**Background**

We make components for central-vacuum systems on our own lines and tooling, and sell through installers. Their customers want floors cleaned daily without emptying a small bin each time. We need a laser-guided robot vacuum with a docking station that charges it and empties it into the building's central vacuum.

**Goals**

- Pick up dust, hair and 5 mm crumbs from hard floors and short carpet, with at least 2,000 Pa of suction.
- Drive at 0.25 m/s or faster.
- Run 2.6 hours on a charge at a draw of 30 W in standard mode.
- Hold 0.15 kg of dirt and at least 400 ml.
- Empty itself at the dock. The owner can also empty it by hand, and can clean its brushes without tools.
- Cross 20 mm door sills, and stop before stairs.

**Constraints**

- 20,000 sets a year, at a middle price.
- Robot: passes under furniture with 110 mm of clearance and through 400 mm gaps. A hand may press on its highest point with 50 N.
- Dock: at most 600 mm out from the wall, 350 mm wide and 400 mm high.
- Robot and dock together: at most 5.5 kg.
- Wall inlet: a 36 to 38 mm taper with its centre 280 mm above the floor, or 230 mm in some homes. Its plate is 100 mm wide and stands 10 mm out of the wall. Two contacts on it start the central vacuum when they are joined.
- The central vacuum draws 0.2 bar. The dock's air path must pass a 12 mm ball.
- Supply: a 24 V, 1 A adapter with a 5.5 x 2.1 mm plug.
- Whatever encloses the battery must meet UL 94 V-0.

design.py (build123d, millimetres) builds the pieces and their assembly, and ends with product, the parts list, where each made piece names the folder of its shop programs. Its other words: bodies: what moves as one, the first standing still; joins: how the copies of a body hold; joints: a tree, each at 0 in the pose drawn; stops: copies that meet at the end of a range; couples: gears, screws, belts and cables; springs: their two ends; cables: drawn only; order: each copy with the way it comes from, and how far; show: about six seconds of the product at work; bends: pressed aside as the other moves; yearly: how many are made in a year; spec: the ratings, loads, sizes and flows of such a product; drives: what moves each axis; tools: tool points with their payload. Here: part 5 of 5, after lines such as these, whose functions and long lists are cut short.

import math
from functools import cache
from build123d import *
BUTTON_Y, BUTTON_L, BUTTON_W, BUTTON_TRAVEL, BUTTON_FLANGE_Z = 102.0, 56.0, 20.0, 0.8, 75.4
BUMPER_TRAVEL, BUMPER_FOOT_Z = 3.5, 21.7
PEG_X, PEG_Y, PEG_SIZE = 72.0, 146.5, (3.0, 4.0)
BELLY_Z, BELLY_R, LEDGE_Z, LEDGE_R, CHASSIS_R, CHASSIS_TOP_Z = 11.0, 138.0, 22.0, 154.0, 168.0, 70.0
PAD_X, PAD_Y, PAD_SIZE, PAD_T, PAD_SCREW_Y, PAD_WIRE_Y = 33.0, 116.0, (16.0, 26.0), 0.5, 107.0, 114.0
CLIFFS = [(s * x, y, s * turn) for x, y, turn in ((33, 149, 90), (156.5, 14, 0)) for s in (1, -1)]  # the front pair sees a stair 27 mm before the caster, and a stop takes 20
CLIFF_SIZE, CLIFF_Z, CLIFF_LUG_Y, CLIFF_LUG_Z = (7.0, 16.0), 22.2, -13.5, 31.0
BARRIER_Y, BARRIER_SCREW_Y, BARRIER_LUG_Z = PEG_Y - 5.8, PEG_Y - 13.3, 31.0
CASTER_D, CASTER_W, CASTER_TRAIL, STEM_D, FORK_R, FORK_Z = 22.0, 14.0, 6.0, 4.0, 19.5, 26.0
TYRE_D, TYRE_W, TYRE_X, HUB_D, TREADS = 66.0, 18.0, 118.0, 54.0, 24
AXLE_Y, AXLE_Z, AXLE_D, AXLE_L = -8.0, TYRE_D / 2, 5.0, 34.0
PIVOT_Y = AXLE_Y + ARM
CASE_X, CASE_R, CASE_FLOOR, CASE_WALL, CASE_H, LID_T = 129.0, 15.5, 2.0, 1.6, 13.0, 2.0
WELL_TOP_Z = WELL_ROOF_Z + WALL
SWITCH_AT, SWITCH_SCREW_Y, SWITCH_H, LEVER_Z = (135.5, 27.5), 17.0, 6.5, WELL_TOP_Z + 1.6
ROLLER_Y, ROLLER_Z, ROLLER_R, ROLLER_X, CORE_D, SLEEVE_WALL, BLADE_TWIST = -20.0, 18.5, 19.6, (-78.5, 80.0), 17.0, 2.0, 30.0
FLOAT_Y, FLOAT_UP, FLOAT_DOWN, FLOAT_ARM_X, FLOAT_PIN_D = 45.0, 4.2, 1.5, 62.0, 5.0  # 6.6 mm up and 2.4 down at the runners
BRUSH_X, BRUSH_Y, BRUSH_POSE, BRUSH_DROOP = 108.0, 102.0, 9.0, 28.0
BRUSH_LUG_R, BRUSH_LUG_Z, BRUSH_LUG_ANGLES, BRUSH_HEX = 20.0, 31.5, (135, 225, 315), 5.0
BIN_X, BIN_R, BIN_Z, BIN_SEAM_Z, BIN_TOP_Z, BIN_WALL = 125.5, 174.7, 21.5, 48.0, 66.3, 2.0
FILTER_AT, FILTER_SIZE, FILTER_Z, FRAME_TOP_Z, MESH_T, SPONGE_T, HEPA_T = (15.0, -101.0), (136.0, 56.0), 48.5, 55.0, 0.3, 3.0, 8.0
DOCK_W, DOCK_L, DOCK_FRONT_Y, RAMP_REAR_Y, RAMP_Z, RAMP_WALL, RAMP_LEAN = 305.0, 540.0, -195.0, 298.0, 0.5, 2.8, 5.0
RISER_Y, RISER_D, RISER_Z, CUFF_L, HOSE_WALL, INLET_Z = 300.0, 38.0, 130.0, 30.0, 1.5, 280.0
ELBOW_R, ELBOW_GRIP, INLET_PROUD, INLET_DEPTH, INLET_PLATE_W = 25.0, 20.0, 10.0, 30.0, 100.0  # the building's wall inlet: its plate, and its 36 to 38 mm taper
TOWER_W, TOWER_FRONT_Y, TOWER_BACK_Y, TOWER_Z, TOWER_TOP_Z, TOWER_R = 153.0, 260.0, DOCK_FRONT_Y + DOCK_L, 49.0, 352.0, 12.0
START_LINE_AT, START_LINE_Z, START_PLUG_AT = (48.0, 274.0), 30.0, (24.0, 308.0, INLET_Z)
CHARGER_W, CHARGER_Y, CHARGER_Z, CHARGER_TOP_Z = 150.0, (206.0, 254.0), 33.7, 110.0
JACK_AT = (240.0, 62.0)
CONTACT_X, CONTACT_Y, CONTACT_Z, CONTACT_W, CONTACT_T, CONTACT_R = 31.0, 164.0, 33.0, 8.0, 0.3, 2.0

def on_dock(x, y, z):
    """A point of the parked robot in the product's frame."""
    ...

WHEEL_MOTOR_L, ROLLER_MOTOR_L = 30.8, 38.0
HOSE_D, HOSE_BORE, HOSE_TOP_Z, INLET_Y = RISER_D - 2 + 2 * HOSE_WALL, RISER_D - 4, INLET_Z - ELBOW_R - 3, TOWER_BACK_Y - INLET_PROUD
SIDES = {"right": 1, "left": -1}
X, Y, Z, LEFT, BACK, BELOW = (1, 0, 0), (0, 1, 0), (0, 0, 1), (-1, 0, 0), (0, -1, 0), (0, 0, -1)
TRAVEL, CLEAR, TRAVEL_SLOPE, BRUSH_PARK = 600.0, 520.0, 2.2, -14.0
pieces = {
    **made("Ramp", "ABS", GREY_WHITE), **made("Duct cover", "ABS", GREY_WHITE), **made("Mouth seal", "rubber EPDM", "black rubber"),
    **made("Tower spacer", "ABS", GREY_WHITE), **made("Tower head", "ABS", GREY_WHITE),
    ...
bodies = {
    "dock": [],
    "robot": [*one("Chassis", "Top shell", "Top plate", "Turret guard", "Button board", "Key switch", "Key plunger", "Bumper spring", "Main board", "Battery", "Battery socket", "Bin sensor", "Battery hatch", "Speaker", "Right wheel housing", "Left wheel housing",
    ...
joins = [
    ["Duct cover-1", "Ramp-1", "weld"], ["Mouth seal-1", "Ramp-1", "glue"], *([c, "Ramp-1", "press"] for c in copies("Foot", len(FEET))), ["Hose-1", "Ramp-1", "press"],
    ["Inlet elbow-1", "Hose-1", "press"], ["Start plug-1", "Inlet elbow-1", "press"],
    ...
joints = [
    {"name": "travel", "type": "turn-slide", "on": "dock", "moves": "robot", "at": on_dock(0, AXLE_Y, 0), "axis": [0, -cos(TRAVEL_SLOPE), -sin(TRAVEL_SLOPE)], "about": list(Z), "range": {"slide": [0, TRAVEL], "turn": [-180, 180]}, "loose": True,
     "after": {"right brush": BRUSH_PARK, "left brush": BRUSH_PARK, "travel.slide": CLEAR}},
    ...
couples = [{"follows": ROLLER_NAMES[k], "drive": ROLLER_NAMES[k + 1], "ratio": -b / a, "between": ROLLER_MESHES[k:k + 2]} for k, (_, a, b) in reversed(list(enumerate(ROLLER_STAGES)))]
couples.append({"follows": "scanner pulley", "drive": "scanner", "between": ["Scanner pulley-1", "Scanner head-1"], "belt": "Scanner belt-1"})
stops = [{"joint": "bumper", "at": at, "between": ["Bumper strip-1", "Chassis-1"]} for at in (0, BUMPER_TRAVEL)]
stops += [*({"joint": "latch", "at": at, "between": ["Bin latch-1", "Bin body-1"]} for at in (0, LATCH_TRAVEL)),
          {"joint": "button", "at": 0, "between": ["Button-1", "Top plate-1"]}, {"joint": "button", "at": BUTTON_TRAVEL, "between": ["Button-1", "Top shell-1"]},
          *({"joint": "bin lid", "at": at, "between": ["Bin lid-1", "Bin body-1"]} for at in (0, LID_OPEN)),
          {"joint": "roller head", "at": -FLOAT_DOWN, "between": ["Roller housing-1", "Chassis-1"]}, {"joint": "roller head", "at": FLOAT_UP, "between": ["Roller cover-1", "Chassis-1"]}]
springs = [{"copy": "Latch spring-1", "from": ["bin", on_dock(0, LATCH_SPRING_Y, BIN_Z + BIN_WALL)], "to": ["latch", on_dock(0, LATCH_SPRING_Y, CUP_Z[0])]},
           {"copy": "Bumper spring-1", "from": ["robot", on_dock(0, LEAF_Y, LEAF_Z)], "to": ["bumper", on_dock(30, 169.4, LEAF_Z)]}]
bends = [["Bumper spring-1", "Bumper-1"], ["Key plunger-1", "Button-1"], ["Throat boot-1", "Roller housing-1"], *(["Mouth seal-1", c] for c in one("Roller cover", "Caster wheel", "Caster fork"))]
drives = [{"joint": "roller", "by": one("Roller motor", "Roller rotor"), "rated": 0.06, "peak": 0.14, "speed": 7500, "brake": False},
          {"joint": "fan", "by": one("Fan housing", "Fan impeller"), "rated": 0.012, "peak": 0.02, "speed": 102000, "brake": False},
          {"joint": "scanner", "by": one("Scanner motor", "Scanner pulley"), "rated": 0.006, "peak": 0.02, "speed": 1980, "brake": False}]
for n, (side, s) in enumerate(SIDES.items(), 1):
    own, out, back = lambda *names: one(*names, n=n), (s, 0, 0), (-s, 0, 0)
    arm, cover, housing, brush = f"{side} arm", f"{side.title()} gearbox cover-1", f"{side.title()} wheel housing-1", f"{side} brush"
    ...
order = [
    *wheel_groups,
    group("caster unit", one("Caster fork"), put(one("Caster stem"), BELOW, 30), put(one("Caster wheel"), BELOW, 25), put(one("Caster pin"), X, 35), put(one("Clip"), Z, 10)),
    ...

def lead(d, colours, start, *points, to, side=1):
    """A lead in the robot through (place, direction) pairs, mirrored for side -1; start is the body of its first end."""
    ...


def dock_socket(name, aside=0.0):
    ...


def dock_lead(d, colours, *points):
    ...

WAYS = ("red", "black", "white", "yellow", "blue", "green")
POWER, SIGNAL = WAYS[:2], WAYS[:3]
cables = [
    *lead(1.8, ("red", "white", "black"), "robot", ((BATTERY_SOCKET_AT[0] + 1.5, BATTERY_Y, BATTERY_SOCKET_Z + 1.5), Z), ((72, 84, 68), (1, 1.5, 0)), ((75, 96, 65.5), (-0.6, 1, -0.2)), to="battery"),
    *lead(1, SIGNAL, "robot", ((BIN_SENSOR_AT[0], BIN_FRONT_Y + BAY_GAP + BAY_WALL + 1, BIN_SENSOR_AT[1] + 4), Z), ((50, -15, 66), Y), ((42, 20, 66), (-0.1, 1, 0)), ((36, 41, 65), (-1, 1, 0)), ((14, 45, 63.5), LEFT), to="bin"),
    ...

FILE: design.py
for side, s in SIDES.items():
    cables += [
        *lead(1.2, WAYS, f"{side} arm", ((CASE_X - WHEEL_MOTOR_L - 5.5, PIVOT_Y, AXLE_Z + 9), LEFT), ((81, 55, 52), (-0.3, 0.3, 1)), ((73, 68, 64), (-0.2, 1, 0.1)), to=f"{side} wheel", side=s),
        *lead(1, ("yellow", "black"), "robot", ((SWITCH_AT[0], SWITCH_AT[1] + 6.4, WELL_TOP_Z + 4), Y), ((120, 48, 60), (-1, 0.4, 0)), ((86, 60, 68), (-1, 0.5, 0)), ((73, 74, 68), (-0.6, 1, -0.2)), to=f"{side} wheel", side=s),
        *lead(1.2, POWER, "robot", ((BRUSH_X - 6, BRUSH_Y, BRUSH_LUG_Z + 26), Z), ((92, 106, 64), (-1, 0.3, 0)), to=f"{side} brush", side=s),
        *lead(1, SIGNAL, "robot", ((*CLIFFS[2][:2], CLIFF_LUG_Z + 1.5), Z), ((155, 28, 52), (0, 1, 0.7)), ((150, 58, 59), (-0.4, 1, 0.2)), ((135, 80, 64), (-0.6, 1, 0)), ((100, 110, 68), (-1, 0.3, 0)), ((78, 116, 66), (-1, 0.4, 0)), to=f"{side} side sensor", side=s),
        *lead(1, SIGNAL, "robot", ((*CLIFFS[0][:2], CLIFF_LUG_Z + 1.5), Z), ((30, 152, 57), (-0.2, 0, 1)), to=f"{side} front sensor", side=s),
        *lead(1, SIGNAL, "robot", ((PEG_X, BARRIER_Y, BARRIER_LUG_Z + 1.5), Z), ((68, 146, 54), (-0.4, 0.4, 1)), ((48, 153, 64), LEFT), to=f"{side} barrier", side=s),
        *dock_lead(1.4, ["red" if s > 0 else "black"], ((s * CONTACT_X, CONTACT_Y - 1, CONTACT_Z + CONTACT_T), Y), ((s * CONTACT_X, CONTACT_Y + 5, 31), (0, 0.5, -1)), ((s * CONTACT_X, 180, 26.5), Y), ((s * CONTACT_X, 222, 26.5), Y),
                  ((s * CONTACT_X, 230, 34), Z), dock_socket("contacts", s)),
    ]
cables += [
    *lead(1.4, ["red"], "robot", ((PAD_X, PAD_WIRE_Y, BELLY_Z), Z), ((PAD_X, PAD_WIRE_Y, 20), Z), ((15, 106, 44), (-1, 0, 0.3)), ((-55, 106, 50), LEFT), ((-76, 104, 58), (0, -0.3, 1)), to="pads"),
    *lead(1.4, ["black"], "robot", ((-PAD_X, PAD_WIRE_Y, BELLY_Z), Z), ((-PAD_X, PAD_WIRE_Y, 20), Z), ((-58, 109, 47), (-1, 0, 0.4)), ((-78, 105, 58), (0, -0.3, 1)), to="pads"),
    # The jack's lead has a loop, so that it is plugged in before the housing is lowered
    *dock_lead(1.4, POWER, ((-CHARGER_W / 2 + 13.5, *JACK_AT), X), ((-40, 242, 55), (1, 0, -0.4)), ((-5, 244, 48), X), ((8, 245, 57), Z), ((-5, 246, 65), LEFT), ((-30, 243, 66), LEFT), dock_socket("jack")),
    *dock_lead(1.4, ("white", "grey"), (dock_socket("start line")[0], BELOW), ((42, 238, 50), BELOW), ((START_LINE_AT[0], 250, START_LINE_Z), Y), ((START_LINE_AT[0], 266, START_LINE_Z), Y), ((*START_LINE_AT, TOWER_Z - 6), Z),
              ((*START_LINE_AT, 120), Z), ((30, 288, INLET_Z - 30), Z), (START_PLUG_AT, Y)),
]


def show():
    steps, clock, half_turn = [{"move": {"button": BUTTON_TRAVEL}, "seconds": 0.2}], 0.0, math.pi * TYRE_X
    for seconds, travel, arm, turn, more in ((0.3, 0, 0, 0, {"button": 0}), (0.2, 6, 0, 0, {}), (0.3, 30, 0, 0, {"roller head": 1}), (0.2, 50, 1.8, 0, {"roller head": 0}), (0.4, 110, 0, 0, {"roller head": -FLOAT_DOWN}),
                                             (0.2, 140, 0.8, 0, {}), (0.2, 175, 4.6, 0, {}), (0.3, 215, 15.5, 0, {}), (1.5, CLEAR, 4, 0, {"roller head": -FLOAT_DOWN}), (1.6, CLEAR, 4, 180, {"roller head": -1}),
                                             (0.8, TRAVEL, 1.1, 180, {"bumper": 0, "roller head": 0.6}), (0.2, TRAVEL, 1.1, 180, {"bumper": BUMPER_TRAVEL})):
        clock += seconds
        ahead = travel - 2 * CLEAR if turn else -travel
        move = {"travel.slide": travel, "travel.turn": turn, "caster": -turn / 2 * (travel == CLEAR), "caster wheel": -math.degrees(ahead / (CASTER_D / 2)), "scanner": 360 * clock, "fan": 900 * clock, "roller": 540 * max(clock - 3.6, 0), **more}
        for side, s in SIDES.items():
            move |= {f"{side} wheel": math.degrees((ahead + s * half_turn * turn / 180) / (TYRE_D / 2)), f"{side} arm": arm, f"{side} brush": BRUSH_PARK + 480 * max(clock - 3.6, 0)}
        steps.append({"move": move, "seconds": seconds, "steady": True})
    return steps


product = {
    "name": "Robot vacuum with central-vacuum dock",
    "yearly": 20000,
    "pieces": pieces, "bodies": bodies, "joins": joins, "joints": joints, "stops": stops, "couples": couples, "springs": springs, "bends": bends, "drives": drives, "cables": cables, "order": order,
    "tools": [{"on": "Bin body-1", "at": on_dock(0, FILTER_AT[1], BIN_Z + 15), "payload_kg": 0.15}],
    "show": show(),
    # The length is the dock's, and the elbow's spigot in the wall.
    "spec": {"grams": 4700, "size": [DOCK_L + INLET_DEPTH - INLET_PROUD, None, None], "volts": 24, "watts": 30, "run_hours": 2.6,
             "flows": [{"of": "air", "bar": 0.2, "in": on_dock(30, ROLLER_Y, -8), "out": [0, INLET_Y + INLET_DEPTH - 3, INLET_Z], "bore": 12}]},
}
